**Background**

A server builder needs a plug-in mains power supply for 1U rack servers. Two units share the load in each server, so a technician can change either one from the rear aisle while the server runs. We expect to sell 100,000 a year.

**Goals**

- Deliver 1600 W at 12.2 V from 200 to 240 V mains, and 1000 W from 100 to 127 V.
- Carry full load for 10 ms after the mains fails.
- Waste no more than 115 W at full load, with the exhaust at most 20 K above the intake. Air comes from inside the server at up to 45 °C and leaves at the rear.
- Swap without tools. The release takes at most 20 N, and the unit must not release with its cord plugged in.
- The pull used for removal bears 100 N.
- Factory cost near 95 US dollars.

**Constraints**

- Case: 73.5 x 40 x 265 mm, the common redundant (CRPS) outline.
- Server connection: a gold card edge 67.6 wide, 10.5 long and 1.6 mm thick, with 2 x 25 contacts at 2.54 mm.
- The bay locks the unit by two slots in its right-hand wall, seen from the rear. They are 12.6 mm apart about mid-height, with locking edges 6.5 mm ahead of the unit's rear face. The catch must stand at least 2 mm out of the case.
- The bay's steel roof lies 0.3 to 0.7 mm above the case and must touch it electrically.
- Mains: IEC 60320 C14 inlet, for C13 plugs up to 23 mm thick, with a place to tie the cord.
- Behind the rear face, the release may stand out 35 mm. Everything else at rest, apart from the cord, may stand out 12 mm, because cables pass there.
- Mass: at most 1.25 kg.
- Safety to IEC 62368-1, earthed equipment. Indoor use, no water sealing.

**Design reasoning**

Positions are in millimetres: x from the case centreline, y from the card end of the case, z from its underside.

**1. What 1600 W means inside this case**

- Output current is 1600 / 12.2 = 131 A.
- I budget 94% efficiency, so the loss is 1600 / 0.94 - 1600 = 102 W.
- Carrying 102 W away at a 15 K rise takes 102 / (1.2 x 1005 x 15) = 5.6 l/s of air at room temperature.
- At 230 V the mains current is 7.4 A. At 100 V and 1000 W it is 10.6 A, which is the worst case for the inlet.

**2. Sharing the rear face between fan, cord and release**

- The fan is a 40 mm counter-rotating unit, 56 long, rated 30 CFM (14 l/s) free and 1000 Pa. Two 40 mm fans side by side would need 80 mm of a 73.5 mm case.
- The fan is as tall as the case, so floor and cover are cut away round its frame.
- The C14 inlet stands on its side. Its flange then takes 24 mm, and fan and flange together take 64, leaving 9.5 for the release. Lying flat, the flange takes 31 and leaves 2.5.

**3. A case that lets the board in sideways**

- The base is a floor, one full wall with lugs under the cover, and a far lip only 7.5 high. The cover brings the top, the other wall and the air grille.
- A U-shaped base with two full walls loses. The 69 mm board must sit 5 mm under the lugs, so it has to go in about 6 mm to one side, and two walls leave less than 3 mm of play. Over the low lip it can shift.
- Base, cover, inlet panel and fan guard are all 0.8 galvanised steel. The cost aim decides this: one pre-coated coil, progressive dies and no painting.
- The sheet weighs about 0.4 kg. At 1.2 mm it would add 0.2 kg and break the mass limit.
- The bay is a close fit, so case screws and rivets are countersunk flush.

**4. From mains to 12 V**

- A boost stage holds a 400 V bus. A half bridge then drives a resonant transformer of 16:1:1, since 400 / 2 / 16 = 12.5 V.
- A full bridge would need two more 16 mm wide transistors on the heat sink. The five devices there already fill 80 of its 91 mm.
- The bulk capacitor is 560 uF at 450 V, lying down because it is 60 long. From 400 to 300 V it gives 0.5 x 560e-6 x (400² - 300²) = 19.6 J, or 11.5 ms at 1702 W. It is a 105 °C type, for the 45 °C intake air, and its tolerance is 10%, since one 20% low would give only 9.2 ms.
- Switches at the output must open on reverse current, so that a dead unit cannot drag down its partner.
- The board is FR4, 1.6 thick, with six layers of 2 and 3 oz copper. A wing 28 wide runs beside the fan to y = 245 and takes the mains leads.
- Two tinned copper bars, 1.5 x 18, help carry the return. If the board's own copper took none, each would carry 66 A. That is 2.8 A/mm² over the cut-out between the legs and 6.3 A/mm² in the short legs.

**5. Getting the heat into the air**

- Air enters a 7 x 3 grille above the card edge. Its clear area is about 1290 mm², so air passes at 5.6 / 1.29 = 4.3 m/s.
- The primary devices are screwed to an aluminium 6063 extrusion, 91 long, over an insulating silicone pad. Its ribbed roof reaches over the devices into the stream.
- The output rectifiers lose their heat through the board's copper. Two stacks of ten copper fins, 0.4 thick, are therefore soldered beside them. They are nickel-plated against tarnish.
- A flap of the lower liner closes 4.7 of the 7.2 mm under the board, so most of the air stays above it.

**6. Keeping 400 V away from the steel**

- The board's edges lie 0.8 mm from the lip and 1.45 mm from the near wall. A folded polycarbonate liner, 0.4 thick, covers the floor and the far side where mains and 400 V parts stand. On the near wall it stops at y = 161, ahead of the earth screw and latch, so live copper there must keep back from the board's edge.
- The heat sink is tied to the primary return, and its top is 2 mm under the cover's recess. A second film is stuck there.
- Earth has its own screw, toothed washer and nut in the near wall.

**7. A latch that is its own spring**

- The latch is one leaf of stainless 420, 0.8 thick and 14 high, riveted inside the near wall. A pivoted lever would need a pin and a coil spring as well, which costs more.
- Two teeth stand 2.8 out. Their ramps face the bay on the way in, and their square backs hold.
- The leaf's tail leaves through the panel and carries a moulded tab. Pushing the tab toward the handle draws the teeth in, until the leaf meets the edge of the panel's notch after 4.65 mm.
- I estimate 13 N at the tab. At the rivet hole nearer the tab that gives 13 x 66 / (10.9 x 0.8² / 6) = 740 MPa, so the leaf is hardened to 48 HRC. Soft stainless would take a set. The peak at the hole's edge and fatigue aren't in this sum and have to be worked out.
- A 23 mm plug stands 0.2 from the tab. The tab needs about 5 mm or more to free the teeth, so the cord must come out first.

**8. A pull that stows over the fan**

- A fixed loop with the same finger room would stand 25 mm behind the rear face, against 12 allowed. The handle therefore hinges and hangs close to the fan guard.
- It is a 1.2 x 5 strip of stainless 304 with a PC-ABS grip moulded round it. Swung out, it leaves 18 mm between grip and guard.
- At 100 N each arm carries 50 N, or 50 / (2.9 x 1.2) = 14 MPa beside its hole. The ears on the panel see 50 / (4.8 x 0.8) = 13 MPa.

**9. Touching the bay roof**

Four spring fingers stand 1.0 above the case, so the roof presses them down 0.3 to 0.7.

**10. Making it at 100,000 a year**

- Base, cover, panel and guard: progressive dies, with inside radii of 0.7, reliefs beside bends and drawn, tapped M3 collars.
- Latch, bail and earthing clip: progressive dies from stainless strip. The latch is hardened after forming.
- Tab and grip: moulded over the steel, with 1 degree of draft.
- Liners, labels and pad: steel-rule dies.
- Heat sink: extruded, sawn, drilled and tapped, with its roof notched on a mill.
- Bus bars: blanked and tinned. Fin stacks: stamped, locked together and plated.
- Boards: etched and drilled; the card edge is gold-plated and bevelled.
- Bought: fan, inlet, wound parts, semiconductors, capacitor, standoffs, rivets and screws.

**11. Order of assembly**

1. Screw the power devices to the heat sink. Solder fins, wound parts, capacitor, bars, power devices and control card to the main board, and screw the sink on from below.
2. Flare seven standoffs into the base, rivet on the panel, and fit the status lamp and inlet.
3. Slide in and rivet the latch. Fit the earth screw and lead.
4. Lay in the liner. Lower the board, shift it under the lugs and drive seven screws. One is nylon, between the bulk capacitor and a mains choke.
5. Push on the mains receptacles. Fit fan, guard and handle.
6. Rivet the earthing clip into the cover, stick in its film and fit the cover with six screws.
7. Test earth bond and insulation, then stick on the labels.

**12. Check against the brief**

- Case 73.5 x 40 x 265: met. Beyond its sides and top only the teeth and earthing fingers stand out, into the bay's slots and roof gap.
- Card edge 67.6 x 10.5 x 1.6: met. The 2 x 25 contacts span 24 x 2.54 = 61, so they fit, but they aren't drawn.
- Mass: met as drawn, 1.1 kg against 1.25. The board's copper layers and small parts aren't drawn and together must stay under 0.15.
- 1600 W at 200 to 240 V: to be tested. The transformer is rated 140 A against 131.
- 1000 W at 100 to 127 V: missed at the low end. 10.6 A exceeds the 10 A rating of a plain C14 inlet, which holds only from about 107 V. The inlet is therefore a C14 type that also has a 15 A approval, as is given in North America, and it needs a cord to match; whether each 100 V country accepts it has to be checked. Until then the control must hold the mains current to 10 A, which gives 10 x 100 x 0.94 = 940 W at 100 V.
- Hold-up of 10 ms: missed at worst. From 400 V it is 11.5 ms at the nominal value, and a capacitor 10% low, at 504 uF, still gives 10.4 ms. But at 50 Hz the bus then ripples by 13 V either way, and mains that fail in a trough leave 0.5 x 504e-6 x (387² - 300²) = 15.1 J, or 8.8 ms. Ageing takes more. Closing this takes a larger can, and room for it has to be worked out; the model doesn't have it.
- Loss under 115 W: to be tested, budget 102 W. That must include the fan's 18 W, so the losses have to be summed part by part first.
- Exhaust rise under 20 K: to be tested. It needs 4.6 l/s of 45 °C air through the packed case.
- Release force under 20 N: to be tested, estimate 13 N.
- Swap without tools: met, tab and handle are worked by hand.
- Load sharing and change while running: not shown. The sharing circuit and output switches aren't in the model yet; they must be added, then tried on two units.
- Bay slots: met. The teeth are 12.6 apart and 2.8 out, with 0.5 of play behind them.
- C14 inlet for 23 mm plugs: met at nominal sizes, but with only 0.2 between plug and tab. The tolerances of inlet, panel and latch have to be added up, and the tab thinned if they take more.
- No release with the cord in: met for a 23 mm plug; to be tested with thinner ones, which leave the tab more play.
- Pull of 100 N: to be tested. Arms and ears are lightly stressed, but the handle's cross bar relies on the stiffness of its grip, and the narrow panel web beside the fan is the doubtful place. Bending in both must be calculated before release, and the strip thickened or the web widened if either yields.
- Stand-out at the rear: met, 29 of 35 for the release and 9.5 of 12 for the handle's ears.
- Roof contact: met at nominal sizes, at least 1.0 - 0.7 = 0.3 of spring travel, which the fingers' height tolerance must not use up.
- Cord tie: met, a bridge under the inlet takes ties up to 1.4 thick.
- IEC 62368-1: to be tested.
- Cost: not costed. The single steel coil and the one-piece latch serve it, but the parts list has to be priced against the 95 dollars.

design.py (build123d, millimetres) builds the pieces and their assembly, and ends with product, the parts list, where each made piece names the folder of its shop programs. Its other words: bodies: what moves as one, the first standing still; joins: how the copies of a body hold; joints: a tree, each at 0 in the pose drawn; holds_by: the pair that keeps a setting, or hand, or load; stops: copies that meet at the end of a range; cables: drawn only; order: each copy with the way it comes from, and how far; show: about six seconds of the product at work; part_of: the larger machine; limbs: a latch, tab or flap that bends as part of its piece; yearly: how many are made in a year; spec: the ratings, loads, sizes and flows of such a product; tools: tool points with their payload. Part 1 of 2:

FILE: design.py
"""1600 W hot-swap server power supply. x across, y from the card edge to the inlet, z up."""
import math

from build123d import *


# Case
W, H, L = 73.5, 40, 265
T, R = 0.8, 0.7  # sheet, inner bend radius
X, BEND, END = W / 2, R + T, L - T  # side faces, outer bend radius, inside of the inlet panel
FLANGE_W, FLANGES = 7.5, [(3, 74.5), (83, 168.5), (171.5, 218.5), (239, 263)]  # lugs under the cover
WALL_H = 37.2  # near wall between the lugs
LIP_H, SEATS = 7.5, [(38, 48), (218, 228)]  # far lip of the base, and feet that the cover stands on
KEY_Y, KEY_NOTCH = (78, 81.5), (75, 82)  # tab that stands in a notch of the cover
FOOT_NOTCHES, FOOT_NOTCH = [(0, 9), (104, 110)], 2
NOSE_NOTCH, GRILLE_EARS = (1, 13, 18), (14.5, 16.5)  # depth, from z, to z
CREASE_Y, CREASE_Z, CREASE_W, CREASE_D, SLIT_W = 170, (8.5, 35.5), 1.7, 0.3, 1
TOP_SCREWS = [(-32.5, y) for y in (10.5, 149.5, 259)]
LIP_SCREWS = [(y, 4.5) for y in (20, 252.5)]
PANEL_SCREW = (252.5, 34.5)
EARTH_SCREW = (165, 17)
PANEL_RIVETS = [(260, 8), (260, 32)]
LATCH_RIVETS = [(202.5, 19), (217.5, 22)]
COLLAR_H = 1  # drawn and tapped M3
SCREW_SINK, FAN_SINK, RIVET_SINK = (3.4, 5.4, 120), (4.2, 6.2, 120), (3.1, 4, 90)  # hole, mouth, cone
COVER_X = -36  # near edge of the cover
RECESS_X, RECESS_Y, RECESS_D = (-28, 32.5), (17.5, 170.5), 0.4  # near edge clear of the screws
GRILLE_W, GRILLE_Z, BAR = 70, 13, 1
GRILLE_LIP = 5  # stiffens the lowest bar
COLUMNS, ROWS, CELL_W, CELL_H, CELL_Z = 7, 3, 8.8, 7, 16.3
LABEL_T, RATING_LABEL, SERIAL_LABEL = 0.1, (50, 70), (30, 40)
LABEL_X, LABEL_Y, LABEL_GAP = -18.5, 19, 1.5

# Fan: 40 mm standard frame, holes on a 32 square
FAN, FAN_L, FAN_HOLES, FAN_BORE, FAN_HUB = 40, 56, 32, 38, 22
FAN_X, FAN_Z = 14.5, H / 2
FAN_FLANGES = [(0, 4.2), (18.5, 28.5), (50.5, FAN_L)]  # from the panel inward
FAN_SEAM, FAN_RIB, FAN_CLIP_X = 23.5, 5, 10  # the two stages meet in a rib, and are clipped together at the corners
ROTOR_L, ROTOR_AT = 20, (4, 34)
WAIST_W, COVER_WINDOW_W, WINDOW_PLAY = 24, 39.8, 0.4
FLOOR_WINDOW_W = 38.2
FAN_CORNERS = [(x * FAN_HOLES / 2, z * FAN_HOLES / 2) for x in (-1, 1) for z in (-1, 1)]
GUARD_RADII, SPOKE_W, LUG = (11, 14.2, 16.3), 3, 8  # disc, ring inside, ring outside

# Inlet panel
INLET_X, INLET_Z, INLET_CUT = -18, 23, (20, 27.5)
PANEL_TABS, TAB_Y = [(3, 12), (28, 37)], 256
SIDE_FLANGE, SIDE_Y = (8.5, 38), 247
RIB_H, RIB_Y = 22, 260
FLOOR_RIVET, FLOOR_TAB_W, TAB_HOLE = (-8.5, 260), 5.5, 3.3
SILL = 4  # under the fan opening
STOP_X, STOP_H = -30.5, 15  # notch that the latch works in
LED_AT, LED_HOLE = (-31.8, 5), 3.1
INLET_PINS, INLET_DEPTH, FLAG_L, FLAG_OUT = [(-2, -7), (-2, 7), (2, 0)], 16, 11, 7.5  # line, neutral, earth
TIE_X, TIE_Z, TIE = -19.5, 3.2, (13, 2, 2.3)  # bridge for a cord tie up to 1.4 thick: long, wide, high

# Handle
PIVOT_Y, PIVOT_HOLE, EAR_X, EAR_W, EAR_PLAY = 270.5, 3.2, 17.6, 8, 0.2
BAIL_T, BAIL_W, BAIL_DROP, BAIL_R, BAIL_HOLE = 1.2, 5, 16.5, 1.5, 2.1
BAIL_X = EAR_X + EAR_PLAY + BAIL_T
GRIP_W, GRIP_T, GRIP_H, SLEEVE_W, SLEEVE_H = 40, 7, 6, 4, 9
HANDLE_SWING = (-3.5, 183.5)  # the grip meets the fan guard at both ends

# Latch
LATCH_Z, LEAF_T, LEAF_W, LEAF_Y, LEAF_ROOT = H / 2, 0.8, 14, 197, 221
LEAF_X = -X + T + LEAF_T / 2
TOOTH_Y, TOOTH_OUT, TOOTH_TIP, TOOTH_Z, TOOTH_R = (250, 258), 2.8, 0.8, 6.7, 1.2
SLOT_Y, SLOT_Z = (249, 258.8), (4.3, 7.2)  # either side of the latch's middle
CRANK_Y, CRANK_R, TAIL_X, TAIL_W, TAIL_END = 271.5, 1.2, -31.5, 10, 290  # the crank is short enough to clear a C13 plug 23 thick
KEY_HOLES = (279, 286)
TAB_FROM, TAB_L, TAB_H, TAB_T, TAB_BEVEL = 273.5, 20.5, 16, 3.6, (3, 0.9)
LATCH_SWING, LATCH_PRESET = 6, 2  # degrees to the stop; degrees that the leaf is bent into the wall

# Grounding clip: its fingers stand 1 above the case, and the bay presses them down
CLIP_X, CLIP_T, CLIP_R, CLIP_W, CLIP_Y = 1.5, 0.15, 1, 32, 172.5
FINGERS, FINGER_PITCH, FINGER_W = 4, 8.6, 5
FINGER_ROOT, FINGER_RISE, FINGER_FALL = 181.5, (6, 18), (3, 21)  # length and slope
FINGER_WINDOW_W, FINGER_WINDOW_Y = 6, (181, 193.5)
CLIP_RIVETS = [(CLIP_X + x, 176.3) for x in (-7.8, 7.8)]

# Main board; card edge: CRPS, 2 x 25 contacts at 2.54
BOARD_Z, BOARD_T, BOARD_W = 8, 1.6, 69
TONGUE_W, TONGUE_L, BEVEL, BEVEL_ANGLE, PITCH = 67.6, 10.5, 1, 30, 2.54
BOARD_L, WING_X, WING_L = 205, -6.5, 245  # the wing lies beside the fan
BOARD_SCREWS = [(-26, 9), (26, 9), (18.5, 130), (3, 200.5), (-11, 240.5), (-6.5, 56)]
NYLON_SCREW = (-18.5, 162.5)  # between the bulk capacitor and a mains choke
STANDOFFS = [*BOARD_SCREWS, NYLON_SCREW]
BOARD_HOLE, STANDOFF_D, STANDOFF_SINK = 3.5, 5.5, (4.2, 5.2, 90)
LINER_T, LINER_R, LINER_X, LINER_H, LINER_Y, LINER_NEAR, LINER_HOLE = 0.4, 0.8, 35.1, 36.5, 62, 161.2, 6.5
DAM_Y, DAM_W, DAM_H = 60.5, 66, 5.5  # flap of the liner that keeps the air above the board
TOP_LINER_X, TOP_LINER_Y, TOP_LINER_DIP = (-27, 31), (50, 201), 3  # its end dips, in degrees, under the grounding fingers

# Parts on the main board
SINK_Y, SINK_X, SINK_H, SPINE, FIN_T, FIN_PITCH = (92, 183), 4, 27.2, 4, 1, 4.4
FINS = (7, 5, 4.5, 4.5)  # lengths from the top; they stay 3 from the mains choke
ROOF_X, ROOF_T, RIB_L, RIB_PITCH, RIBS = 27.5, 1.3, 3.5, 2.8, 6  # the sink's roof, with ribs that hang into the air stream
ROOF_NOTCH, NOTCH_R, DRIVER_HOLE = (10.5, 174), 3.5, 8  # clear of the boost choke; way to a board screw
SINK_SCREWS, DEVICE_Z = [(-2.5, 110), (-2.5, 140)], 19
PAD_T, PAD_Y, PAD_Z, PAD_LIP = 0.3, (SINK_Y[0] - 2.5, SINK_Y[1]), (3.5, SINK_H - ROOF_T), 4  # it runs on under the roof, for creepage
DEVICE_X = SINK_X + PAD_T
BAR_T, BAR_L, BAR_H, LEG_W, LEG_Y = 1.5, 33, 18, 7, 11.7
PLATES, PLATE_T, PLATE_PITCH, PLATE_L, PLATE_H, PLATE_FOOT, PLATE_LIFT = 10, 0.4, 2.4, 12, 26, 3.6, 1.5  # zipper fins over each bank of rectifiers
STACK_W = (PLATES - 1) * PLATE_PITCH + PLATE_T
CARD_X, CARD_Y, CARD_L, CARD_H = 33.1, 173, 51, 26.5
HEADER_X, HEADER_RISE = CARD_X - BOARD_T - PITCH / 2, PITCH + 1.5  # angled header, 2.54 pitch: its bar lies on the card and stands on the main board
BULK_D, BULK_L, LEAD_L = 25, 60, 3.3
PLACES = {"Q1": (DEVICE_X, 149), "Q2": (DEVICE_X, 101), "Q3": (DEVICE_X, 119), "D1": (DEVICE_X, 171), "D2": (DEVICE_X, 134),
          "T1": (16, 70), "T2": (-12.5, 70), "L1": (-18.5, 202), "L2": (-18.5, 173.5), "L3": (23.5, 188), "L4": (22.5, 98),
          "C1": (-21.5, 94), "W1": (20, 21.8), "W2": (32.2, 21.8), "J5": (HEADER_X, 125.5), "J6": (HEADER_X, 136)}
BANKS = {"A": (-2.5, 49.5), "B": (22.3, 49.5)}  # the feet of the rectifiers' sinks
MAINS_PADS, MAINS_HOLE, FAN_PLUG, LED_PLUG = [(-30.8, 228.3), (-30.8, 214)], 1.8, (-27, 37), (-17.6, 36.5)
GATE_PINS, CONTROL_PINS = "HIGH_GATE HB", "LOW_GATE PGND TANK_SENSE FB VCC ON TRIP LINK_A VSENSE PFC_GATE RECT_N PGND SINK_TEMP LINE_MON"
# Leads in pin order: x, y, thickness
TO247 = [(2.5, y, 1.3) for y in (-5.45, 0, 5.45)]
TO220 = [(2.5, y * PITCH, 1.1) for y in (-1, 1)]
GBU = [(2.5, y * PITCH, 1.1) for y in (3, 1, -1, -3)]
FILTER_PINS = [(x, y, 1.3) for x in (-7.5, 7.5) for y in (5, -5)]
LEADS = {"Q1": TO247, "Q2": TO247, "Q3": TO247, "D1": GBU, "D2": TO220, "L1": FILTER_PINS, "L2": FILTER_PINS,
         "L3": [(-6, -6, 1.3), (4.5, -6, 1.3)], "L4": [(-5.5, 4, 1.3), (-5.5, -4, 1.3)], "T1": [(1, 16, 1.3), (11, 16, 1.3)],
         "T2": [(x, 7.5, 0.7) for x in (-7.5, -2.5, 2.5, 7.5)] + [(x, -7.5, 0.7) for x in (-5, 5)],
         "C1": [(-5, 0, 1.3), (5, 0, 1.3)], "W1": [], "W2": [],
         "J5": [(0, k * PITCH, 0.7) for k in range(2)], "J6": [(0, k * PITCH, 0.7) for k in range(14)]}
# Flat legs in plated slots: x, y, size in x, size in y
BAR_LEGS = [(0, y, BAR_T, LEG_W) for y in (-LEG_Y, LEG_Y)]
LEGS = {"T1": [(x, -15.5, w, 1.5) for x, w in ((-13, 6), (0, 11), (13, 6))], "W1": BAR_LEGS, "W2": BAR_LEGS}
LEAD_PLAY, FOOT_H = 0.3, 0.5  # feet leave room for the solder

UP, DOWN = (Align.CENTER, Align.CENTER, Align.MIN), (Align.CENTER, Align.CENTER, Align.MAX)
CUT = Mode.SUBTRACT


def block(xs, ys, zs, mode=Mode.ADD):
    """A box between three pairs of coordinates."""
    with Locations((min(xs), min(ys), min(zs))):
        Box(*[abs(b - a) for a, b in (xs, ys, zs)], align=Align.MIN, mode=mode)


def about(middle, size):
    return middle - size / 2, middle + size / 2


def bent(*points, t=T, r=R):
    """The section of a bent sheet, from the corners of its middle line."""
    with BuildSketch() as section:
        with BuildLine():
            FilletPolyline(*points, radius=r + t / 2)
        trace(line_width=t)
    return section.sketch


def near(y, z, inward=0):
    return Location((-X + inward, y, z), (0, -90, 0))


def far(y, z, inward=0):
    return Location((X - inward, y, z), (0, 90, 0))


def under(x, y, z=0):
    return Location((x, y, z), (180, 0, 0))


def rear(x, z, y=L):
    return Location((x, y, z), (-90, 0, 0))


def countersinks(sink, *places):
    with Locations(*places):
        CounterSinkHole(sink[0] / 2, sink[1] / 2, T + 0.1, sink[2])


def collars(*places):
    """Tapped M3 collars, drawn inward from the sheet's outer face."""
    with Locations(*places):
        Cylinder((3 + T) / 2, T + COLLAR_H, align=DOWN)
        Hole(1.5, T + COLLAR_H)


def fan_window(width):
    """Rectangles (xs, ys) round the fan's flanges and waist."""
    flanges = [(about(FAN_X, width), (END - b - WINDOW_PLAY, END - a + WINDOW_PLAY)) for a, b in FAN_FLANGES]
    return [*flanges, (about(FAN_X, WAIST_W), (END - FAN_L, END))]


def make_base():
    top = H - T
    with BuildPart() as base:
        with BuildSketch(Plane.XZ):
            add(bent((X - 1.5 * T, LIP_H), (X - 1.5 * T, T / 2), (-X + T / 2, T / 2), (-X + T / 2, top - T / 2), (-X + FLANGE_W, top - T / 2)))
        extrude(amount=-END)
        for (_, a), (b, _) in zip([(0, 0), *FLANGES], [*FLANGES, (END, END)]):
            block((-X, 0), (a, b), (WALL_H, H), CUT)
        block((-X, -X + T), KEY_Y, (WALL_H, H))
        for a, b in SEATS:
            block((X - T - BEND - 0.5, X), (a - 1.5, b + 1.5), (0, H), CUT)
            block((X - T - BEND - 0.5, X), (a, b), (0, T))
        for ys in FOOT_NOTCHES:
            block((-X, -X + FOOT_NOTCH), ys, (0, FOOT_NOTCH), CUT)
        block((-X, 0), (0, NOSE_NOTCH[0]), NOSE_NOTCH[1:], CUT)
        block((-X, -X + T), about(CREASE_Y, SLIT_W), (FOOT_NOTCH + 1, CREASE_Z[0] - 1.5), CUT)
        for x, mode in ((-X + T, Mode.ADD), (-X, CUT)):
            with BuildSketch(Plane.YZ.offset(x)):
                with Locations((CREASE_Y, sum(CREASE_Z) / 2)):
                    Rectangle(CREASE_W, CREASE_Z[1] - CREASE_Z[0])
            extrude(amount=CREASE_D, taper=45, mode=mode)
        for side in (-1, 1):
            block((-X, -X + T), SLOT_Y, [LATCH_Z + side * z for z in SLOT_Z], CUT)
        for xs, ys in fan_window(FLOOR_WINDOW_W):
            block(xs, ys, (0, T), CUT)
        countersinks(STANDOFF_SINK, *[under(*p) for p in STANDOFFS])
        countersinks(RIVET_SINK, *[near(*p) for p in PANEL_RIVETS + LATCH_RIVETS], under(*FLOOR_RIVET))
        countersinks(SCREW_SINK, near(*EARTH_SCREW))
        collars(*[(x, y, top) for x, y in TOP_SCREWS], *[far(*p, T) for p in LIP_SCREWS])
    return base.part


def make_cover():
    middle, length = [sum(s) / 2 for s in (RECESS_X, RECESS_Y)], [b - a for a, b in (RECESS_X, RECESS_Y)]
    with BuildPart() as cover:
        with BuildSketch(Plane.XZ.offset(-BEND)):
            add(bent((COVER_X, H - T / 2), (X - T / 2, H - T / 2), (X - T / 2, T)))
        extrude(amount=BEND - END)
        block((X - T, X), (0, BEND), (T, H - BEND))
        block((0, X), (0, NOSE_NOTCH[0]), NOSE_NOTCH[1:], CUT)
        with BuildSketch(Plane.YZ):
            add(bent((GRILLE_LIP, GRILLE_Z + T / 2), (T / 2, GRILLE_Z + T / 2), (T / 2, H - T / 2), (2 * BEND, H - T / 2)))
        extrude(amount=GRILLE_W / 2, both=True)
        block((-X, X), (0, T), GRILLE_EARS)
        for column in range(COLUMNS):
            for row in range(ROWS):
                z = CELL_Z + row * (CELL_H + BAR)  # the top row runs through the bend
                block(about((column - COLUMNS // 2) * (CELL_W + BAR), CELL_W), (0, BEND), (z, H if row == ROWS - 1 else z + CELL_H), CUT)
        for z, mode in ((H - T, Mode.ADD), (H, CUT)):  # label recess
            with BuildSketch(Plane.XY.offset(z - RECESS_D)):
                with Locations(tuple(middle)):
                    RectangleRounded(*length, 1)
            extrude(amount=RECESS_D, taper=-45, mode=mode)
        for xs, ys in fan_window(COVER_WINDOW_W):
            block(xs, ys, (H - T, H), CUT)
        for x in finger_places():
            block(about(x, FINGER_WINDOW_W), FINGER_WINDOW_Y, (H - T, H), CUT)
        block((-X, COVER_X + 1.5), KEY_NOTCH, (H - T, H), CUT)
        countersinks(SCREW_SINK, *[(x, y, H) for x, y in TOP_SCREWS], *[far(*p) for p in (*LIP_SCREWS, PANEL_SCREW)])
        countersinks(RIVET_SINK, *[(x, y, H) for x, y in CLIP_RIVETS])
    return cover.part


def make_inlet_panel():
    edge, y, cut_x = X - T - BEND, L - T / 2, INLET_X + INLET_CUT[0] / 2
    with BuildPart() as panel:
        block((-edge, edge), (END, L), (0, H))
        for side, reach, spans in ((-1, TAB_Y, PANEL_TABS), (1, SIDE_Y, [SIDE_FLANGE])):
            for low, high in spans:
                with BuildSketch(Plane.XY.offset(low)):
                    add(bent((side * (edge - 1), y), (side * (X - 1.5 * T), y), (side * (X - 1.5 * T), reach)))
                extrude(amount=high - low)
        with BuildSketch(Plane.XZ.offset(-L)):
            with Locations((FAN_X, FAN_Z)):
                Circle(FAN_BORE / 2)
                Rectangle(2 * (EAR_X + R + T / 2), EAR_W + 2)  # reliefs of the ears
                Rectangle(WAIST_W, FAN / 2, align=(Align.CENTER, Align.MIN))
            with Locations((FAN_X, 0)):
                Rectangle(FAN, 2 * SILL, mode=CUT)
            with Locations((INLET_X, INLET_Z)):
                Rectangle(*INLET_CUT)
            with Locations((cut_x, INLET_Z)):
                Rectangle(2 * (BEND + T / 2), RIB_H + 2)  # reliefs of the rib
            with Locations(*[(FAN_X + x, FAN_Z + z) for x, z in FAN_CORNERS]):
                Circle(FAN_SINK[0] / 2)
            with Locations(LED_AT):
                Circle(LED_HOLE / 2)
        extrude(amount=T, mode=CUT)
        block((-edge, STOP_X), (END, L), about(LATCH_Z, STOP_H), CUT)
        block(about(FLOOR_RIVET[0], FLOOR_TAB_W + 2), (END, L), (0, T + BEND + T / 2), CUT)
        with BuildSketch(Plane.YZ.offset(FLOOR_RIVET[0])):  # tab on the floor
            add(bent((y, 2 * BEND), (y, 1.5 * T), (TAB_Y, 1.5 * T)))
        extrude(amount=FLOOR_TAB_W / 2, both=True)
        with BuildSketch(Plane.XY.offset(INLET_Z)):  # rib between inlet and fan
            add(bent((cut_x + BEND + 1, y), (cut_x + T / 2, y), (cut_x + T / 2, RIB_Y)))
        extrude(amount=RIB_H / 2, both=True)
        for side in (-1, 1):  # ears of the handle
            x = FAN_X + side * (EAR_X - T / 2)
            with BuildSketch(Plane.XY.offset(FAN_Z)):
                add(bent((x + side * (BEND + 1), y), (x, y), (x, PIVOT_Y)))
            extrude(amount=EAR_W / 2, both=True)
            with Locations(Location((x, PIVOT_Y, FAN_Z), (0, 90, 0))):
                Cylinder(EAR_W / 2, T)
                Hole(PIVOT_HOLE / 2, T)
        for face, mode in ((L, Mode.ADD), (END, CUT)):  # bridge for the cord tie
            with BuildSketch(Plane.XY.offset(TIE_Z)):
                with Locations((TIE_X, face)):
                    Trapezoid(TIE[0], TIE[2], 45, align=(Align.CENTER, Align.MIN))
            extrude(amount=TIE[1] / 2, both=True, mode=mode)
        with Locations(*[near(*p, T) for p in PANEL_RIVETS], under(*FLOOR_RIVET, T)):
            Hole(TAB_HOLE / 2, T)
        collars(far(*PANEL_SCREW, T))
    return panel.part


def make_fan_guard():
    disc, inner, outer = GUARD_RADII
    with BuildPart() as guard:
        with BuildSketch():
            Circle(outer)
            Circle(inner, mode=CUT)
            Circle(disc)
            for angle in (-45, 45):
                Rectangle(FAN, SPOKE_W, rotation=angle)
            with Locations(*FAN_CORNERS):
                RectangleRounded(LUG, LUG, 2)
        extrude(amount=T)
        countersinks(FAN_SINK, *[(x, y, T) for x, y in FAN_CORNERS])
    return guard.part


def make_handle_bail():
    x = BAIL_X - BAIL_T / 2
    with BuildPart() as bail:
        with BuildSketch(Plane.XZ):
            add(bent((-x, 0), (-x, -BAIL_DROP), (x, -BAIL_DROP), (x, 0), t=BAIL_T, r=BAIL_R))
        extrude(amount=BAIL_W / 2, both=True)
        with Locations(*[Location((side * x, 0, 0), (0, 90, 0)) for side in (-1, 1)]):
            Cylinder(BAIL_W / 2, BAIL_T)
            Hole(BAIL_HOLE / 2, BAIL_T)
    return bail.part

def make_handle_grip():
    low = -BAIL_DROP - GRIP_H / 2
    with BuildPart() as grip:
        with BuildSketch(Plane.XZ) as outline:
            with Locations((0, low)):
                Rectangle(GRIP_W, SLEEVE_H, align=(Align.CENTER, Align.MIN))
            fillet(outline.vertices().group_by(Axis.Y)[0], 3.5)
            with Locations((0, low + GRIP_H)):
                RectangleRounded(GRIP_W - 2 * SLEEVE_W, SLEEVE_H, 1.5, align=(Align.CENTER, Align.MIN), mode=CUT)
        extrude(amount=GRIP_T / 2, both=True, taper=1)
        fillet([e for side in (0, -1) for e in grip.edges().group_by(Axis.Y)[side]], 0.8)
        add(make_handle_bail(), mode=CUT)
    return grip.part

def make_latch():
    x, y = LEAF_X, CRANK_Y - LEAF_T / 2
    with BuildPart() as latch:
        with BuildSketch(Plane.XY.offset(LATCH_Z)):
            add(bent((x, LEAF_Y), (x, y), (TAIL_X, y), (TAIL_X, TAIL_END), t=LEAF_T, r=CRANK_R))
        extrude(amount=LEAF_W / 2, both=True)
        for side in (-1, 1):
            z = LATCH_Z + side * (TOOTH_Z - LEAF_T / 2)
            root = z - side * (TOOTH_R + LEAF_T)
            block((-X, 0), (TAB_FROM + 1.5, TAIL_END), (LATCH_Z + side * TAIL_W / 2, LATCH_Z + side * LEAF_W), CUT)
            block((-X, 0), (TOOTH_Y[0] - 1.2, TOOTH_Y[1] + 1.2), (root, LATCH_Z + side * LEAF_W), CUT)
            with BuildSketch(Plane.XZ.offset(-TOOTH_Y[0])):
                add(bent((x, root), (x, z), (-X - TOOTH_OUT, z), t=LEAF_T, r=TOOTH_R))
            extrude(amount=TOOTH_Y[0] - TOOTH_Y[1])
            with BuildSketch(Plane.XY.offset(z)):  # ramp that the bay rides up; it starts inside the wall
                Polygon((-X + T / 2, TOOTH_Y[0]), (-X - TOOTH_OUT, TOOTH_Y[1] - TOOTH_TIP), (-X - TOOTH_OUT, TOOTH_Y[0]), align=None)
            extrude(amount=TOOTH_R + LEAF_T, both=True, mode=CUT)
        with Locations(*[near(*p, T) for p in LATCH_RIVETS], *[near(y, LATCH_Z, X + TAIL_X) for y in KEY_HOLES]):
            Hole(RIVET_SINK[0] / 2, T)
    return latch.part


def make_release_tab():
    middle = Plane((TAIL_X, TAB_FROM + TAB_L / 2, LATCH_Z), (0, 1, 0), (1, 0, 0))
    with BuildPart() as tab:
        with BuildSketch(middle):
            RectangleRounded(TAB_L, TAB_H, 1.5)
        extrude(amount=TAB_T / 2, both=True, taper=1)
        fillet([e for side in (0, -1) for e in tab.edges().group_by(Axis.X)[side]], 0.8)
        for side in (-1, 1):  # finger dishes
            with BuildSketch(middle.offset(side * TAB_T / 2)):
                RectangleRounded(TAB_L - 6, TAB_H - 6, 1.5)
            extrude(amount=-side * 0.3, taper=45, mode=CUT)
            face, end = TAIL_X + side * TAB_T / 2, TAB_FROM + TAB_L
            with BuildSketch(Plane.XY.offset(LATCH_Z)):  # lead-in for the plug
                Polygon((face, end - TAB_BEVEL[0]), (face, end), (face - side * TAB_BEVEL[1], end), align=None)
            extrude(amount=TAB_H / 2, both=True, mode=CUT)
        add(make_latch(), mode=CUT)
    return tab.part


def finger_places():
    return [CLIP_X + (k - (FINGERS - 1) / 2) * FINGER_PITCH for k in range(FINGERS)]


def make_grounding_clip():
    root = Vector(FINGER_ROOT, H - T - CLIP_T / 2)
    crest = root + Vector(FINGER_RISE[0], 0).rotate(Axis.Z, FINGER_RISE[1])
    tip = crest + Vector(FINGER_FALL[0], 0).rotate(Axis.Z, -FINGER_FALL[1])
    with BuildPart() as clip:
        block(about(CLIP_X, CLIP_W), (CLIP_Y, FINGER_ROOT - 1.5), (H - T - CLIP_T, H - T))
        with BuildSketch(*[Plane.YZ.offset(x) for x in finger_places()]):
            add(bent((FINGER_ROOT - 2, root.Y), root, crest, tip, t=CLIP_T, r=CLIP_R))
        extrude(amount=FINGER_W / 2, both=True)
        with Locations(*[(x, y, H - T) for x, y in CLIP_RIVETS]):
            Hole(RIVET_SINK[0] / 2, T)
    return clip.part


def make_liner():
    x, z = LINER_X - LINER_T / 2, T + LINER_T / 2
    with BuildPart() as liner:
        with BuildSketch(Plane.XZ.offset(-LINER_Y)):
            add(bent((-x, LINER_H), (-x, z), (x, z), (x, LINER_H), t=LINER_T, r=LINER_R))
        extrude(amount=LINER_Y - WING_L)
        block((-X, -LINER_X + 2), (LINER_NEAR, L), (0, H), CUT)  # clear of the earth screw and the latch
        block((WING_X, X), (BOARD_L, L), (0, H), CUT)
        with BuildSketch(Plane.YZ):
            add(bent((LINER_Y + 1, z), (DAM_Y, z), (DAM_Y, DAM_H), t=LINER_T, r=LINER_R))
        extrude(amount=DAM_W / 2, both=True)
        with Locations(*[(x, y, T) for x, y in STANDOFFS if y > LINER_Y]):
            Hole(LINER_HOLE / 2, T)
    return liner.part


def make_film(size, t):
    with BuildPart() as film:
        with BuildSketch():
            RectangleRounded(*size, 1.5, align=Align.MIN)
        extrude(amount=t)
    return film.part


def make_cover_liner():
    z, crease = H - T - RECESS_D - LINER_T / 2, RECESS_Y[1]
    dip = (TOP_LINER_Y[1] - crease) * math.tan(math.radians(TOP_LINER_DIP))
    with BuildPart() as liner:
        with BuildSketch(Plane.YZ.offset(TOP_LINER_X[0])):
            add(bent((TOP_LINER_Y[0], z), (crease, z), (TOP_LINER_Y[1], z - dip), t=LINER_T, r=10 * LINER_R))
        extrude(amount=TOP_LINER_X[1] - TOP_LINER_X[0])
    return liner.part


def make_rating_label():
    return make_film(RATING_LABEL, LABEL_T)


def make_serial_label():
    return make_film(SERIAL_LABEL, LABEL_T)


NOSE = [(TONGUE_W / 2 - BEVEL, -TONGUE_L), (TONGUE_W / 2, BEVEL - TONGUE_L), (TONGUE_W / 2, 0), (BOARD_W / 2, 1)]
BOARD_OUTLINE = [*NOSE, (BOARD_W / 2, BOARD_L), (WING_X + 2, BOARD_L), (WING_X, BOARD_L + 2), (WING_X, WING_L), (-BOARD_W / 2, WING_L),
                 *[(-x, y) for x, y in reversed(NOSE)]]


def make_main_board():
    with BuildPart() as board:
        with BuildSketch():
            Polygon(*BOARD_OUTLINE, align=None)
            with Locations(*STANDOFFS, *SINK_SCREWS):
                Circle(BOARD_HOLE / 2, mode=CUT)
            with Locations(*MAINS_PADS):
                Circle(MAINS_HOLE / 2, mode=CUT)
            for part, (px, py) in PLACES.items():
                for x, y, d in LEADS[part]:
                    with Locations((px + x, py + y)):
                        Circle((d + LEAD_PLAY) / 2, mode=CUT)
                for x, y, a, b in LEGS.get(part, []):
                    with Locations((px + x, py + y)):
                        SlotCenterToCenter(max(a, b), min(a, b) + LEAD_PLAY, rotation=90 * (b > a), mode=CUT)
        extrude(amount=BOARD_T)
        with BuildSketch(Plane.YZ):
            for z, way in ((0, 1), (BOARD_T, -1)):
                Polygon((-TONGUE_L, z), (BEVEL - TONGUE_L, z), (-TONGUE_L, z + way * BEVEL * math.tan(math.radians(BEVEL_ANGLE))), align=None)
        extrude(amount=X, both=True, mode=CUT)
    return board.part


def card_pins(part):
    """Where a header's pins pass through the control card."""
    return [(CARD_Y - PLACES[part][1] - y, HEADER_RISE) for _, y, _ in LEADS[part]]


def make_control_card():
    with BuildPart() as card:
        with BuildSketch():
            Rectangle(CARD_L, CARD_H, align=Align.MIN)
            with Locations(*card_pins("J5"), *card_pins("J6")):
                Circle(0.5, mode=CUT)
        extrude(amount=BOARD_T)
    return card.part


def sink_section():
    back, tip, roof = SINK_X - SPINE, SINK_X - SPINE - FINS[0], SINK_H - ROOF_T
    corners = [(tip, SINK_H), (tip, roof), (back, roof)]
    for k, length in enumerate(FINS):  # the device screws end between two fins
        low, high = about(DEVICE_Z + (0.5 - k) * FIN_PITCH, FIN_T)
        corners += [(back, high), (back - length, high), (back - length, low), (back, low)]
    corners += [(back, SPINE), (tip, SPINE), (tip, 0), (SINK_X - 1.5, 0), (SINK_X, 3), (SINK_X, roof)]  # the foot is set back from the leads
    for k in reversed(range(RIBS)):
        x = ROOF_X - k * RIB_PITCH
        corners += [(x - FIN_T, roof), (x - FIN_T, roof - RIB_L), (x, roof - RIB_L), (x, roof if k else SINK_H)]
    return corners


# On the sink: thickness under the screw, and the screw's length
DEVICES = {"Q1": (5, 10), "Q2": (5, 10), "Q3": (5, 10), "D1": (3.5, 8), "D2": (1.3, 6)}


def make_heat_sink():
    with BuildPart() as sink:
        with BuildSketch(Plane.XZ.offset(-SINK_Y[0])) as section:
            Polygon(*sink_section(), align=None)
            fillet(section.vertices(), 0.4)
        extrude(amount=SINK_Y[0] - SINK_Y[1])
        with Locations(*[Location((SINK_X, PLACES[part][1], DEVICE_Z), (0, 90, 0)) for part in DEVICES], *SINK_SCREWS):
            Hole(1.5, SPINE)
        with BuildSketch(Plane.XY.offset(SINK_H)):
            with Locations(ROOF_NOTCH):
                RectangleRounded(ROOF_X, ROOF_X, NOTCH_R, align=Align.MIN)
            with Locations(BOARD_SCREWS[2]):
                Circle(DRIVER_HOLE / 2)
        extrude(amount=-ROOF_T - RIB_L, mode=CUT)
    return sink.part


def make_thermal_pad():
    x, z = SINK_X + PAD_T / 2, PAD_Z[1] - PAD_T / 2
    with BuildPart() as pad:
        with BuildSketch(Plane.XZ.offset(-PAD_Y[0])):
            add(bent((x, PAD_Z[0]), (x, z), (DEVICE_X + PAD_LIP, z), t=PAD_T, r=PAD_T))
        extrude(amount=PAD_Y[0] - PAD_Y[1])
        with Locations(*[Location((DEVICE_X, PLACES[part][1], DEVICE_Z), (0, 90, 0)) for part in DEVICES]):
            Hole(1.6, PAD_T)
    return pad.part


FOOT, PLATE_FRONT = about(0, PLATE_FOOT), PLATE_FOOT / 2 - PLATE_L
PLATE_OUTLINE = [(FOOT[0], 0), (FOOT[1], 0), (FOOT[1], PLATE_H), (PLATE_FRONT, PLATE_H), (PLATE_FRONT, PLATE_LIFT), (FOOT[0], PLATE_LIFT)]
PLATE_LOCKS = (PLATE_FRONT, PLATE_FRONT + 6)  # these flanges are short, so that the air can leave at the top


def make_rectifier_sink():
    with BuildPart() as sink:
        with BuildSketch(*[Plane.XY.offset(k * PLATE_PITCH) for k in range(PLATES)]):
            Polygon(*PLATE_OUTLINE, align=None)
        extrude(amount=PLATE_T)
        block(FOOT, (0, PLATE_T), (0, STACK_W))
        for z in (PLATE_LIFT, PLATE_H - PLATE_T):
            block(PLATE_LOCKS, (z, z + PLATE_T), (0, STACK_W))
    return sink.part


def make_bus_bar():
    with BuildPart() as bar:
        with BuildSketch():
            RectangleRounded(BAR_L, BAR_H, 0.8, align=(Align.CENTER, Align.MIN))
            with Locations((-LEG_Y, 0), (LEG_Y, 0)):
                RectangleRounded(LEG_W, 2 * LEAD_L, 0.8)
            RectangleRounded(2 * LEG_Y - LEG_W - 3, 4, 0.8, mode=CUT)
        extrude(amount=BAR_T)
    return bar.part


# Bought parts. Those on the main board stand on z = 0, with their leads through it.

def leads(part, top):
    for x, y, d in LEADS[part]:
        with Locations((x, y, -LEAD_L)):
            Cylinder(d / 2, LEAD_L + top, align=UP)
    for x, y, a, b in LEGS.get(part, []):
        block(about(x, a), about(y, b), (-LEAD_L, top))


def make_device(part, width, length, over_hole, thick):
    low = DEVICE_Z + over_hole - length
    with BuildPart() as device:
        block((0, DEVICES[part][0]), about(0, width), (low, low + length))
        block((0, thick), about(0, width), (low, DEVICE_Z - 3.5))
        with Locations(Location((0, 0, DEVICE_Z), (0, 90, 0))):
            Hole(1.7)
        leads(part, low + 1)
    return device.part


def make_transformer(part, width, length, height):
    with BuildPart() as transformer:
        block(about(0, width), about(0, length), (0.3 * height, 0.75 * height))  # core
        with Locations(Location((0, 0, height / 2 + 0.25), (90, 0, 0))):
            Cylinder(height / 2 - 0.25, 0.6 * length)  # windings
        for side in (-1, 1):  # pin rails of the bobbin
            block(about(0, width - 1), (side * length / 2, side * 0.25 * length), (FOOT_H, 0.3 * height))
            block(about(0, 4), (side * 0.25 * length, side * 0.3 * length), (0, FOOT_H))
        leads(part, 1)
    return transformer.part


def make_toroid(part, d, thick, turn):
    with BuildPart() as toroid:
        with BuildSketch(Plane.XZ.rotated((0, 0, turn))):
            with Locations((0, d / 2 + 0.5)):
                Circle(d / 2)
                Circle(d / 6, mode=CUT)
        extrude(amount=thick / 2, both=True)
        fillet(toroid.edges().filter_by(GeomType.CIRCLE), d / 8)
        block(about(0, 18), about(0, 14), (FOOT_H, 2))
        block(about(0, 4), about(0, 7), (0, 2))  # foot
        leads(part, 1)
    return toroid.part


def make_bulk_capacitor():
    z = BULK_D / 2
    with BuildPart() as capacitor:
        with Locations(Location((0, 2.5, z), (-90, 0, 0))):
            Cylinder(BULK_D / 2, BULK_L, align=UP)
        fillet(capacitor.edges().filter_by(GeomType.CIRCLE), 1)
        for x, _, d in LEADS["C1"]:
            block(about(x, d + 0.2), (-d, 3), about(z, d))
        leads("C1", z)
    return capacitor.part


def make_header(part):
    with BuildPart() as header:
        block(about(0, PITCH), (-PITCH / 2, (len(LEADS[part]) - 0.5) * PITCH), (FOOT_H, PITCH))
        block((-PITCH / 2, -1), (-PITCH / 2, (len(LEADS[part]) - 0.5) * PITCH), (0, FOOT_H))
        leads(part, HEADER_RISE)
        for _, y, d in LEADS[part]:
            with Locations(Location((-d / 2, y, HEADER_RISE), (0, 90, 0))):
                Cylinder(d / 2 - 0.03, CARD_X - HEADER_X + 1.3, align=UP)
    return header.part


def make_fan_frame():
    with BuildPart() as frame:
        with BuildSketch():
            Circle(21.5)
            Rectangle(FAN - 0.6, FAN - 0.6, mode=Mode.INTERSECT)
        extrude(amount=FAN_L)
        for k, (a, b) in enumerate([*FAN_FLANGES, about(FAN_SEAM, FAN_RIB)]):
            with BuildSketch(Plane.XY.offset(a)):
                RectangleRounded(FAN, FAN, 3.5)
                if k == 1:
                    Rectangle(2 * FAN_CLIP_X, FAN, mode=CUT)
            extrude(amount=b - a)
        with BuildSketch(Plane.XY.offset(FAN_SEAM)):
            Rectangle(FAN, FAN)
            RectangleRounded(FAN - 0.5, FAN - 0.5, 3.3, mode=CUT)
        extrude(amount=0.2, both=True, mode=CUT)
        Hole(FAN_BORE / 2)
        with Locations(*FAN_CORNERS):
            Hole(1.75)
        with BuildSketch(Plane.XY.offset(ROTOR_AT[0] + ROTOR_L + 0.5)):  # motors and stator vanes
            Circle(FAN_HUB / 2)
            for angle in (-45, 45):
                Rectangle(FAN, 1.2, rotation=angle)
        extrude(amount=ROTOR_AT[1] - ROTOR_AT[0] - ROTOR_L - 1)
    return frame.part


def make_fan_rotor(blades, twist):
    with BuildPart() as rotor:
        with BuildSketch() as section:
            with PolarLocations(FAN_HUB / 2 - 1, blades):
                Rectangle(FAN_BORE / 2 - FAN_HUB / 2 + 0.5, 1, align=(Align.MIN, Align.CENTER))
        for blade in section.faces():
            add(Solid.extrude_linear_with_rotation(blade, (0, 0, 0), (0, 0, ROTOR_L - 1), twist))
        Cylinder(FAN_HUB / 2, ROTOR_L, align=UP)
    return rotor.part


def make_inlet():
    """IEC 60320 C14: recess 24.25 x 16.3, pins 2 x 4 and 14 apart, earth 4 off and 3 longer."""
    with BuildPart() as inlet:
        with BuildSketch():
            RectangleRounded(24, 31, 1)
        extrude(amount=3)
        with BuildSketch():
            RectangleRounded(INLET_CUT[0] - 0.3, INLET_CUT[1] - 0.3, 1)
        extrude(amount=-INLET_DEPTH)
        with BuildSketch(Plane.XY.offset(3)):
            Polygon((-8.15, -12.13), (3.15, -12.13), (8.15, -7.13), (8.15, 7.13), (3.15, 12.13), (-8.15, 12.13), align=None)
        extrude(amount=-18, mode=CUT)
        for (x, y), length in zip(INLET_PINS, (14, 14, 17)):
            block(about(x, 4), about(y, 2), (-15, length - 15))
            block(about(x, 4.8), about(y, 0.8), (-INLET_DEPTH - 6, -INLET_DEPTH))
        for side in (-1, 1):  # snaps
            y = INLET_CUT[1] / 2
            with BuildSketch(Plane.YZ):
                Polygon((side * (y - 0.5), -T - 0.1), (side * (y + 0.6), -T - 0.1), (side * (y - 0.5), -7), align=None)
            extrude(amount=4, both=True)
    return inlet.part


def make_flag_receptacle():
    """For a tab 4.8 x 0.8, with its sleeve; the wire leaves sideways."""
    with BuildPart() as flag:
        block(about(0, 7), (-FLAG_L, -0.5), about(0, 4))
        with Locations(Location((0, 2 - FLAG_L, 0), (0, -90, 0))):
            Cylinder(1.9, FLAG_OUT, align=UP)
        block(about(0, 4.8), (-6.5, 0), about(0, 0.75), CUT)  # its rolls spring open on the tab
    return flag.part


def sunk_head(sink, d):
    depth = (sink[1] - d) / 2 / math.tan(math.radians(sink[2] / 2))
    Cone(d / 2, sink[1] / 2, depth, align=DOWN)


def cross_recess(z, width):
    with Locations((0, 0, z)):
        Box(width, 0.7, 2.4, mode=CUT)
        Box(0.7, width, 2.4, mode=CUT)


def make_flat_screw(sink, d, length):
    with BuildPart() as screw:
        Cylinder(d / 2, length, align=DOWN)
        sunk_head(sink, d)
        cross_recess(0, d - 0.4)
    return screw.part


def make_pan_screw(length):
    with BuildPart() as screw:
        Cylinder(2.8, 2.4, align=UP)
        fillet(screw.edges().sort_by(Axis.Z)[-1], 1.2)
        Cylinder(1.5, length, align=DOWN)
        cross_recess(2.4, 3)
    return screw.part


def make_hollow_rivet(grip):
    with BuildPart() as rivet:
        sunk_head(RIVET_SINK, 3)
        with Locations((0, 0, -grip - 0.25)):
            Cylinder(1.5, grip + 0.25, align=UP)
            Cylinder(2.25, 0.25, align=UP)
        Hole(1.25)
    return rivet.part


def make_pivot_rivet():
    """Its shoulder turns in the ear; its shank is set in the bail, which lies on z = 0."""
    shoulder = T + 2 * EAR_PLAY
    with BuildPart() as rivet:
        with Locations((0, 0, -shoulder)):
            Cylinder(2.25, 0.8, align=DOWN)
        Cylinder(1.5, shoulder, align=DOWN)
        Cylinder(1, BAIL_T, align=UP)
        with Locations((0, 0, BAIL_T)):
            Cylinder(1.75, 0.8, align=UP)
        fillet([rivet.edges().sort_by(Axis.Z)[k] for k in (0, -1)], 0.6)
    return rivet.part


def make_standoff():
    """Its shank is flared into the floor's countersink."""
    hole, mouth, _ = STANDOFF_SINK
    with BuildPart() as standoff:
        with BuildSketch(Plane.XZ):
            Polygon((1.5, 0), (mouth / 2, 0), (hole / 2, (mouth - hole) / 2), (hole / 2, T), (STANDOFF_D / 2, T), (STANDOFF_D / 2, BOARD_Z), (1.5, BOARD_Z), align=None)
        revolve(axis=Axis.Z)
    return standoff.part


def make_ring(bore, d, height):
    with BuildPart() as ring:
        Cylinder(d / 2, height, align=UP)
        Hole(bore / 2)
    return ring.part


def make_nut():
    with BuildPart() as nut:
        with BuildSketch():
            RegularPolygon(2.75, 6, major_radius=False)
        extrude(amount=2.4)
        Hole(1.5)
    return nut.part


def make_ring_terminal():
    with BuildPart() as terminal:
        Cylinder(3.3, 0.8, align=UP)
        block(about(0, 3.4), (0, 6), (0, 0.8))
        Hole(1.6)
        with Locations(Location((0, 5.5, 1.9), (-90, 0, 0))):
            Cylinder(2, 5, align=UP)
            Cylinder(1.2, 5, align=UP, mode=CUT)
    return terminal.part


def make_led():
    with BuildPart() as led:
        Cylinder(1.5, 5.2, align=UP)
        fillet(led.edges().sort_by(Axis.Z)[-1], 1.4)
        Cylinder(1.9, 1, align=UP)
        for x in (-1.27, 1.27):
            block(about(x, 0.5), about(0, 0.5), (-4, 0))
    return led.part


TOP = BOARD_Z + BOARD_T


def on_board(part):
    return Pos(*PLACES[part], TOP)


if __name__ == "__main__":
    fan_at = Location((FAN_X, END, FAN_Z), (90, 0, 0))
    pivot = Pos(FAN_X, PIVOT_Y, FAN_Z)
    case_screw, fan_screw = make_flat_screw(SCREW_SINK, 3, 4), make_flat_screw(FAN_SINK, 4, 8)
    pan_screw = {length: make_pan_screw(length) for length in (6, 8, 10)}

    device_screw = {part: on_board(part) * Location((t, 0, DEVICE_Z), (0, 90, 0)) * pan_screw[length] for part, (t, length) in DEVICES.items()}
    panel_rivet, latch_rivet, clip_rivet = [make_hollow_rivet(T + t) for t in (T, LEAF_T, CLIP_T)]
    pivot_rivet, standoff, bar = make_pivot_rivet(), make_standoff(), make_bus_bar()
    rectifier_sink, flag = make_rectifier_sink(), make_flag_receptacle()
    mosfet, filter_choke = make_device("Q1", 16, 21, 6.2, 5), make_toroid("L1", 22, 14, 0)
    assembly = Compound(children=[
        Pos() * make_base(),  # Base-1
        Pos() * make_cover(),  # Cover-1
        Pos() * make_inlet_panel(),  # Inlet panel-1

        rear(FAN_X, FAN_Z) * make_fan_guard(),  # Fan guard-1
        pivot * make_handle_bail(),  # Handle bail-1
        pivot * make_handle_grip(),  # Handle grip-1
        *[pivot * Rot(0, side * 90, 0) * Pos(0, 0, EAR_X + EAR_PLAY) * pivot_rivet for side in (-1, 1)],  # Pivot rivet
        Pos() * make_latch(),  # Latch-1
        Pos() * make_release_tab(),  # Release tab-1
        Pos() * make_grounding_clip(),  # Grounding clip-1
        *[at * panel_rivet for at in (*[near(*p) for p in PANEL_RIVETS], under(*FLOOR_RIVET))],  # Panel rivet
        *[near(*p) * latch_rivet for p in LATCH_RIVETS],  # Latch rivet
        *[Pos(*p, H) * clip_rivet for p in CLIP_RIVETS],  # Clip rivet
        *[Pos(*p, H) * case_screw for p in TOP_SCREWS],  # Case screw
        *[far(*p) * case_screw for p in (*LIP_SCREWS, PANEL_SCREW)],  # Case screw
        Pos(LABEL_X, LABEL_Y, H - RECESS_D) * make_rating_label(),  # Rating label-1
        Pos(LABEL_X, LABEL_Y + RATING_LABEL[1] + LABEL_GAP, H - RECESS_D) * make_serial_label(),  # Serial label-1
        fan_at * make_fan_frame(),  # Fan frame-1
        fan_at * Pos(0, 0, ROTOR_AT[0]) * make_fan_rotor(5, -55),  # Outlet rotor-1
        fan_at * Pos(0, 0, ROTOR_AT[1]) * make_fan_rotor(7, 45),  # Intake rotor-1
        *[rear(FAN_X + x, FAN_Z + z, L + T) * fan_screw for x, z in FAN_CORNERS],  # Fan screw
        rear(INLET_X, INLET_Z) * make_inlet(),  # Mains inlet-1
        *[Pos(INLET_X + x, L - INLET_DEPTH, INLET_Z + z) * flag for x, z in INLET_PINS],  # Flag receptacle
        rear(*LED_AT, END - 1) * make_led(),  # Status LED-1
        near(*EARTH_SCREW) * make_flat_screw(SCREW_SINK, 3, 5),  # Earth screw-1
        far(*EARTH_SCREW, W - T) * make_ring(3.2, 6, 0.4),  # Toothed washer-1
        far(*EARTH_SCREW, W - T - 0.4) * make_ring_terminal(),  # Earth terminal-1
        far(*EARTH_SCREW, W - T - 1.2) * make_nut(),  # Earth nut-1
        Pos() * make_liner(),  # Liner-1
        Pos() * make_cover_liner(),  # Cover liner-1
        *[Pos(*p) * standoff for p in STANDOFFS],  # Standoff
        Pos(0, 0, BOARD_Z) * make_main_board(),  # Main board-1
        *[Pos(*p, TOP) * pan_screw[6] for p in BOARD_SCREWS],  # Board screw, thread lock
        Pos(*NYLON_SCREW, TOP) * pan_screw[6],  # Nylon screw-1
        *[under(*p, BOARD_Z) * pan_screw[6] for p in SINK_SCREWS],  # Sink screw, thread lock
        Pos(0, 0, TOP) * make_heat_sink(),  # Heat sink-1
        Pos(0, 0, TOP) * make_thermal_pad(),  # Thermal pad-1
        *[on_board(part) * mosfet for part in ("Q1", "Q2", "Q3")],  # Power MOSFET
        on_board("D1") * make_device("D1", 22, 18.5, 5.3, 3.5),  # Bridge rectifier-1
        on_board("D2") * make_device("D2", 10, 15.5, 2.8, 4.5),  # Boost diode-1
        *[device_screw[part] for part in ("Q1", "Q2", "Q3")],  # MOSFET screw, thread lock
        device_screw["D1"],  # Bridge screw, thread lock-1
        device_screw["D2"],  # Diode screw, thread lock-1
        *[on_board(part) * filter_choke for part in ("L1", "L2")],  # Filter choke
        on_board("L3") * make_toroid("L3", 26, 19, 90),  # Boost choke-1
        on_board("L4") * make_transformer("L4", 20, 14, 18),  # Resonant choke-1
        on_board("T1") * make_transformer("T1", 35, 36, 27.5),  # Main transformer-1
        on_board("T2") * make_transformer("T2", 19, 19, 16),  # Standby transformer-1
        on_board("C1") * make_bulk_capacitor(),  # Bulk capacitor-1
        *[on_board(part) * Plane.YZ.location * Pos(0, 0, -BAR_T / 2) * bar for part in ("W1", "W2")],  # Bus bar
        *[Pos(x - STACK_W / 2, y, TOP) * Plane.YZ.location * rectifier_sink for x, y in BANKS.values()],  # Rectifier sink
        Plane((CARD_X, CARD_Y, TOP), (0, -1, 0), (-1, 0, 0)).location * make_control_card(),  # Control card-1
        on_board("J5") * make_header("J5"),  # Gate header-1
        on_board("J6") * make_header("J6"),  # Control header-1
    ])


def made(folder, material, finish, **more):
    return {"folder": folder, "material": material, "finish": finish, **more}


def bought(name, material, finish, grams, **more):
    return {"bought": name, "material": material, "finish": finish, "grams": grams, **more}


def screw(name, d, pitch, length, grams):
    return bought(name, "steel", "zinc steel", grams, threads=[{"male": True, "d": d, "pitch": pitch, "from": [0, 0, -0.7], "to": [0, 0, -length]}])


def copies(name, *numbers):
    return [f"{name}-{k}" for k in numbers]


def put(names, way, travel):
    return {"put": names, "from": way, "travel": travel}


def lead(d, colour, *points):
    """A cable through points, each with the way that it runs there."""
    return {"d": d, "finish": colour + " plastic", "through": [["case", list(at), list(way)] for at, way in points]}


STEEL, FAN_UNIT = "galvanised steel DX51D", "counter-rotating fan 40 x 56 12 V 18 W 30 CFM 1000 Pa"
ABOVE, BELOW, REAR, FRONT, RIGHT, LEFT = (0, 0, 1), (0, 0, -1), (0, 1, 0), (0, -1, 0), (1, 0, 0), (-1, 0, 0)
FLAG_ENDS = [(INLET_X + x - FLAG_OUT, L - INLET_DEPTH - FLAG_L + 2, INLET_Z + z) for x, z in INLET_PINS]
ON_SINK = [*copies("Power MOSFET", 1, 2, 3), "Bridge rectifier-1", "Boost diode-1"]
WOUND = [*copies("Filter choke", 1, 2), "Boost choke-1", "Resonant choke-1", "Main transformer-1", "Standby transformer-1"]
INSERTED = [*WOUND, "Bulk capacitor-1", *copies("Bus bar", 1, 2)]
HEADERS, FIN_STACKS, FLAGS = ["Gate header-1", "Control header-1"], copies("Rectifier sink", 1, 2), copies("Flag receptacle", 1, 2, 3)
ALL_STANDOFFS = copies("Standoff", *range(1, len(STANDOFFS) + 1))

product = {
    "name": "1600 W 1U hot-swap server power supply",
    "yearly": 100000,
    "part_of": "rack server",
    "pieces": {
        "Base": made("base", STEEL, "zinc steel"),
        "Cover": made("cover", STEEL, "zinc steel"),
        "Inlet panel": made("inlet_panel", STEEL, "zinc steel"),
        "Fan guard": made("fan_guard", STEEL, "zinc steel"),
        "Handle bail": made("handle_bail", "stainless steel 304", "stainless steel"),
        "Handle grip": made("handle_grip", "PC-ABS V0", "black plastic"),
        "Latch": made("latch", "stainless steel 420", "stainless steel"),
        "Release tab": made("release_tab", "PC-ABS V0", "#7a2848 plastic"),
        "Grounding clip": made("grounding_clip", "stainless spring steel 301", "stainless steel", flexible=True),
        "Liner": made("liner", "PC V0", "black plastic", flexible=True),
        "Cover liner": made("cover_liner", "PC V0", "black plastic", flexible=True),
        "Rating label": made("rating_label", "PET", "white plastic"),
        "Serial label": made("serial_label", "PET", "white plastic"),
        "Main board": made("main_board", "FR4", "green plastic"),
        "Control card": made("control_card", "FR4", "green plastic"),
        "Heat sink": made("heat_sink", "aluminium 6063-T6", "aluminium"),
        "Thermal pad": made("thermal_pad", "silicone", "grey rubber"),  # a heat-conducting grade on glass cloth
        "Bus bar": made("bus_bar", "copper", "tin"),
        "Rectifier sink": made("rectifier_sink", "copper", "nickel"),
        "Fan frame": bought(FAN_UNIT, "PBT-GF30 V0", "#303130 plastic", 55),
        "Outlet rotor": bought(FAN_UNIT, "PBT-GF30 V0", "black plastic", 15),
        "Intake rotor": bought(FAN_UNIT, "PBT-GF30 V0", "black plastic", 15),
        "Mains inlet": bought("IEC appliance inlet C14, 10 A 250 V, in North America 15 A 250 V, snap-in, 0.8 mm panel", "PA6 V0", "black plastic", 11),
        "Flag receptacle": bought("flag receptacle 4.8 x 0.8, 16 A, 1.5 mm2, with sleeve", "brass", "white plastic", 0.8),
        "Status LED": {"bought": "LED 3", "finish": "#3c5040 plastic"},
        "Power MOSFET": bought("SiC MOSFET 900 V 65 mohm, TO-247", "epoxy", "black plastic", 6),
        "Bridge rectifier": bought("bridge rectifier 25 A 800 V, GBU", "epoxy", "black plastic", 4),
        "Boost diode": bought("SiC diode 10 A 650 V, TO-220 isolated", "epoxy", "black plastic", 2),
        "Filter choke": bought("common-mode choke 2 x 1.5 mH 12 A, toroid 22 x 14", "ferrite and copper", "copper", 22),
        "Boost choke": bought("PFC choke 300 uH 12 A, toroid 26 x 19", "iron powder and copper", "copper", 55),
        "Resonant choke": bought("resonant choke 7.3 uH 12 A, PQ20", "ferrite and copper", "#d8c23c plastic", 20),
        "Main transformer": bought("LLC transformer 16:1:1, 140 A, 44 uH, reinforced insulation, 35 x 36", "ferrite and copper", "#b8a23c plastic", 150),
        "Standby transformer": bought("flyback transformer 12 V 2.3 A with 18 V bias winding, EE19", "ferrite and copper", "#d8c23c plastic", 12),
        "Bulk capacitor": bought("electrolytic capacitor 560 uF +-10% 450 V 105 C, 25 x 60, leads formed for lying", "aluminium", "#3a2420 plastic", 48),
        "Gate header": bought("pin header 1x2, 2.54 mm pitch, angled, 3 mm posts, tails cropped to 2.5", "brass", "black plastic", 0.2),
        "Control header": bought("pin header 1x14, 2.54 mm pitch, angled, 3 mm posts, tails cropped to 2.5", "brass", "black plastic", 1),
        "Standoff": bought("serrated flare-in standoff M3, 7.2 high, for 0.8 sheet", "steel", "zinc steel", 1, set=True,
                           threads=[{"male": False, "d": 3, "pitch": 0.5, "from": [0, 0, BOARD_Z], "to": [0, 0, 0]}]),
        "Case screw": screw("thin countersunk screw M3 x 4, 120 deg, cross recess, thread lock", 3, 0.5, 4, 0.3),
        "Earth screw": screw("thin countersunk screw M3 x 5, 120 deg, cross recess", 3, 0.5, 5, 0.3),
        "Fan screw": screw("countersunk thread-forming fan screw 4 x 8, cross recess", 4, -1.4, 8, 0.7),
        **{f"{name} screw, thread lock": {"bought": f"ISO7045 M3x{length}"} for name, length in (("Board", 6), ("Sink", 6), ("Diode", 6), ("Bridge", 8), ("MOSFET", 10))},
        "Nylon screw": bought("nylon pan head screw M3 x 6, cross recess", "PA6 V0", "white plastic", 0.1,
                              threads=[{"male": True, "d": 3, "pitch": 0.5, "from": [0, 0, 0], "to": [0, 0, -6]}]),
        "Earth nut": {"bought": "ISO4032 M3"},
        "Toothed washer": bought("toothed lock washer DIN 6798 A 3.2", "spring steel", "zinc steel", 0.06),
        "Earth terminal": bought("crimp ring terminal M3, 1.5 mm2", "copper", "tin", 0.6),
        **{name: bought("countersunk tubular rivet 3 x 0.25", "steel", "zinc steel", 0.06, set=True) for name in ("Panel rivet", "Latch rivet", "Clip rivet")},
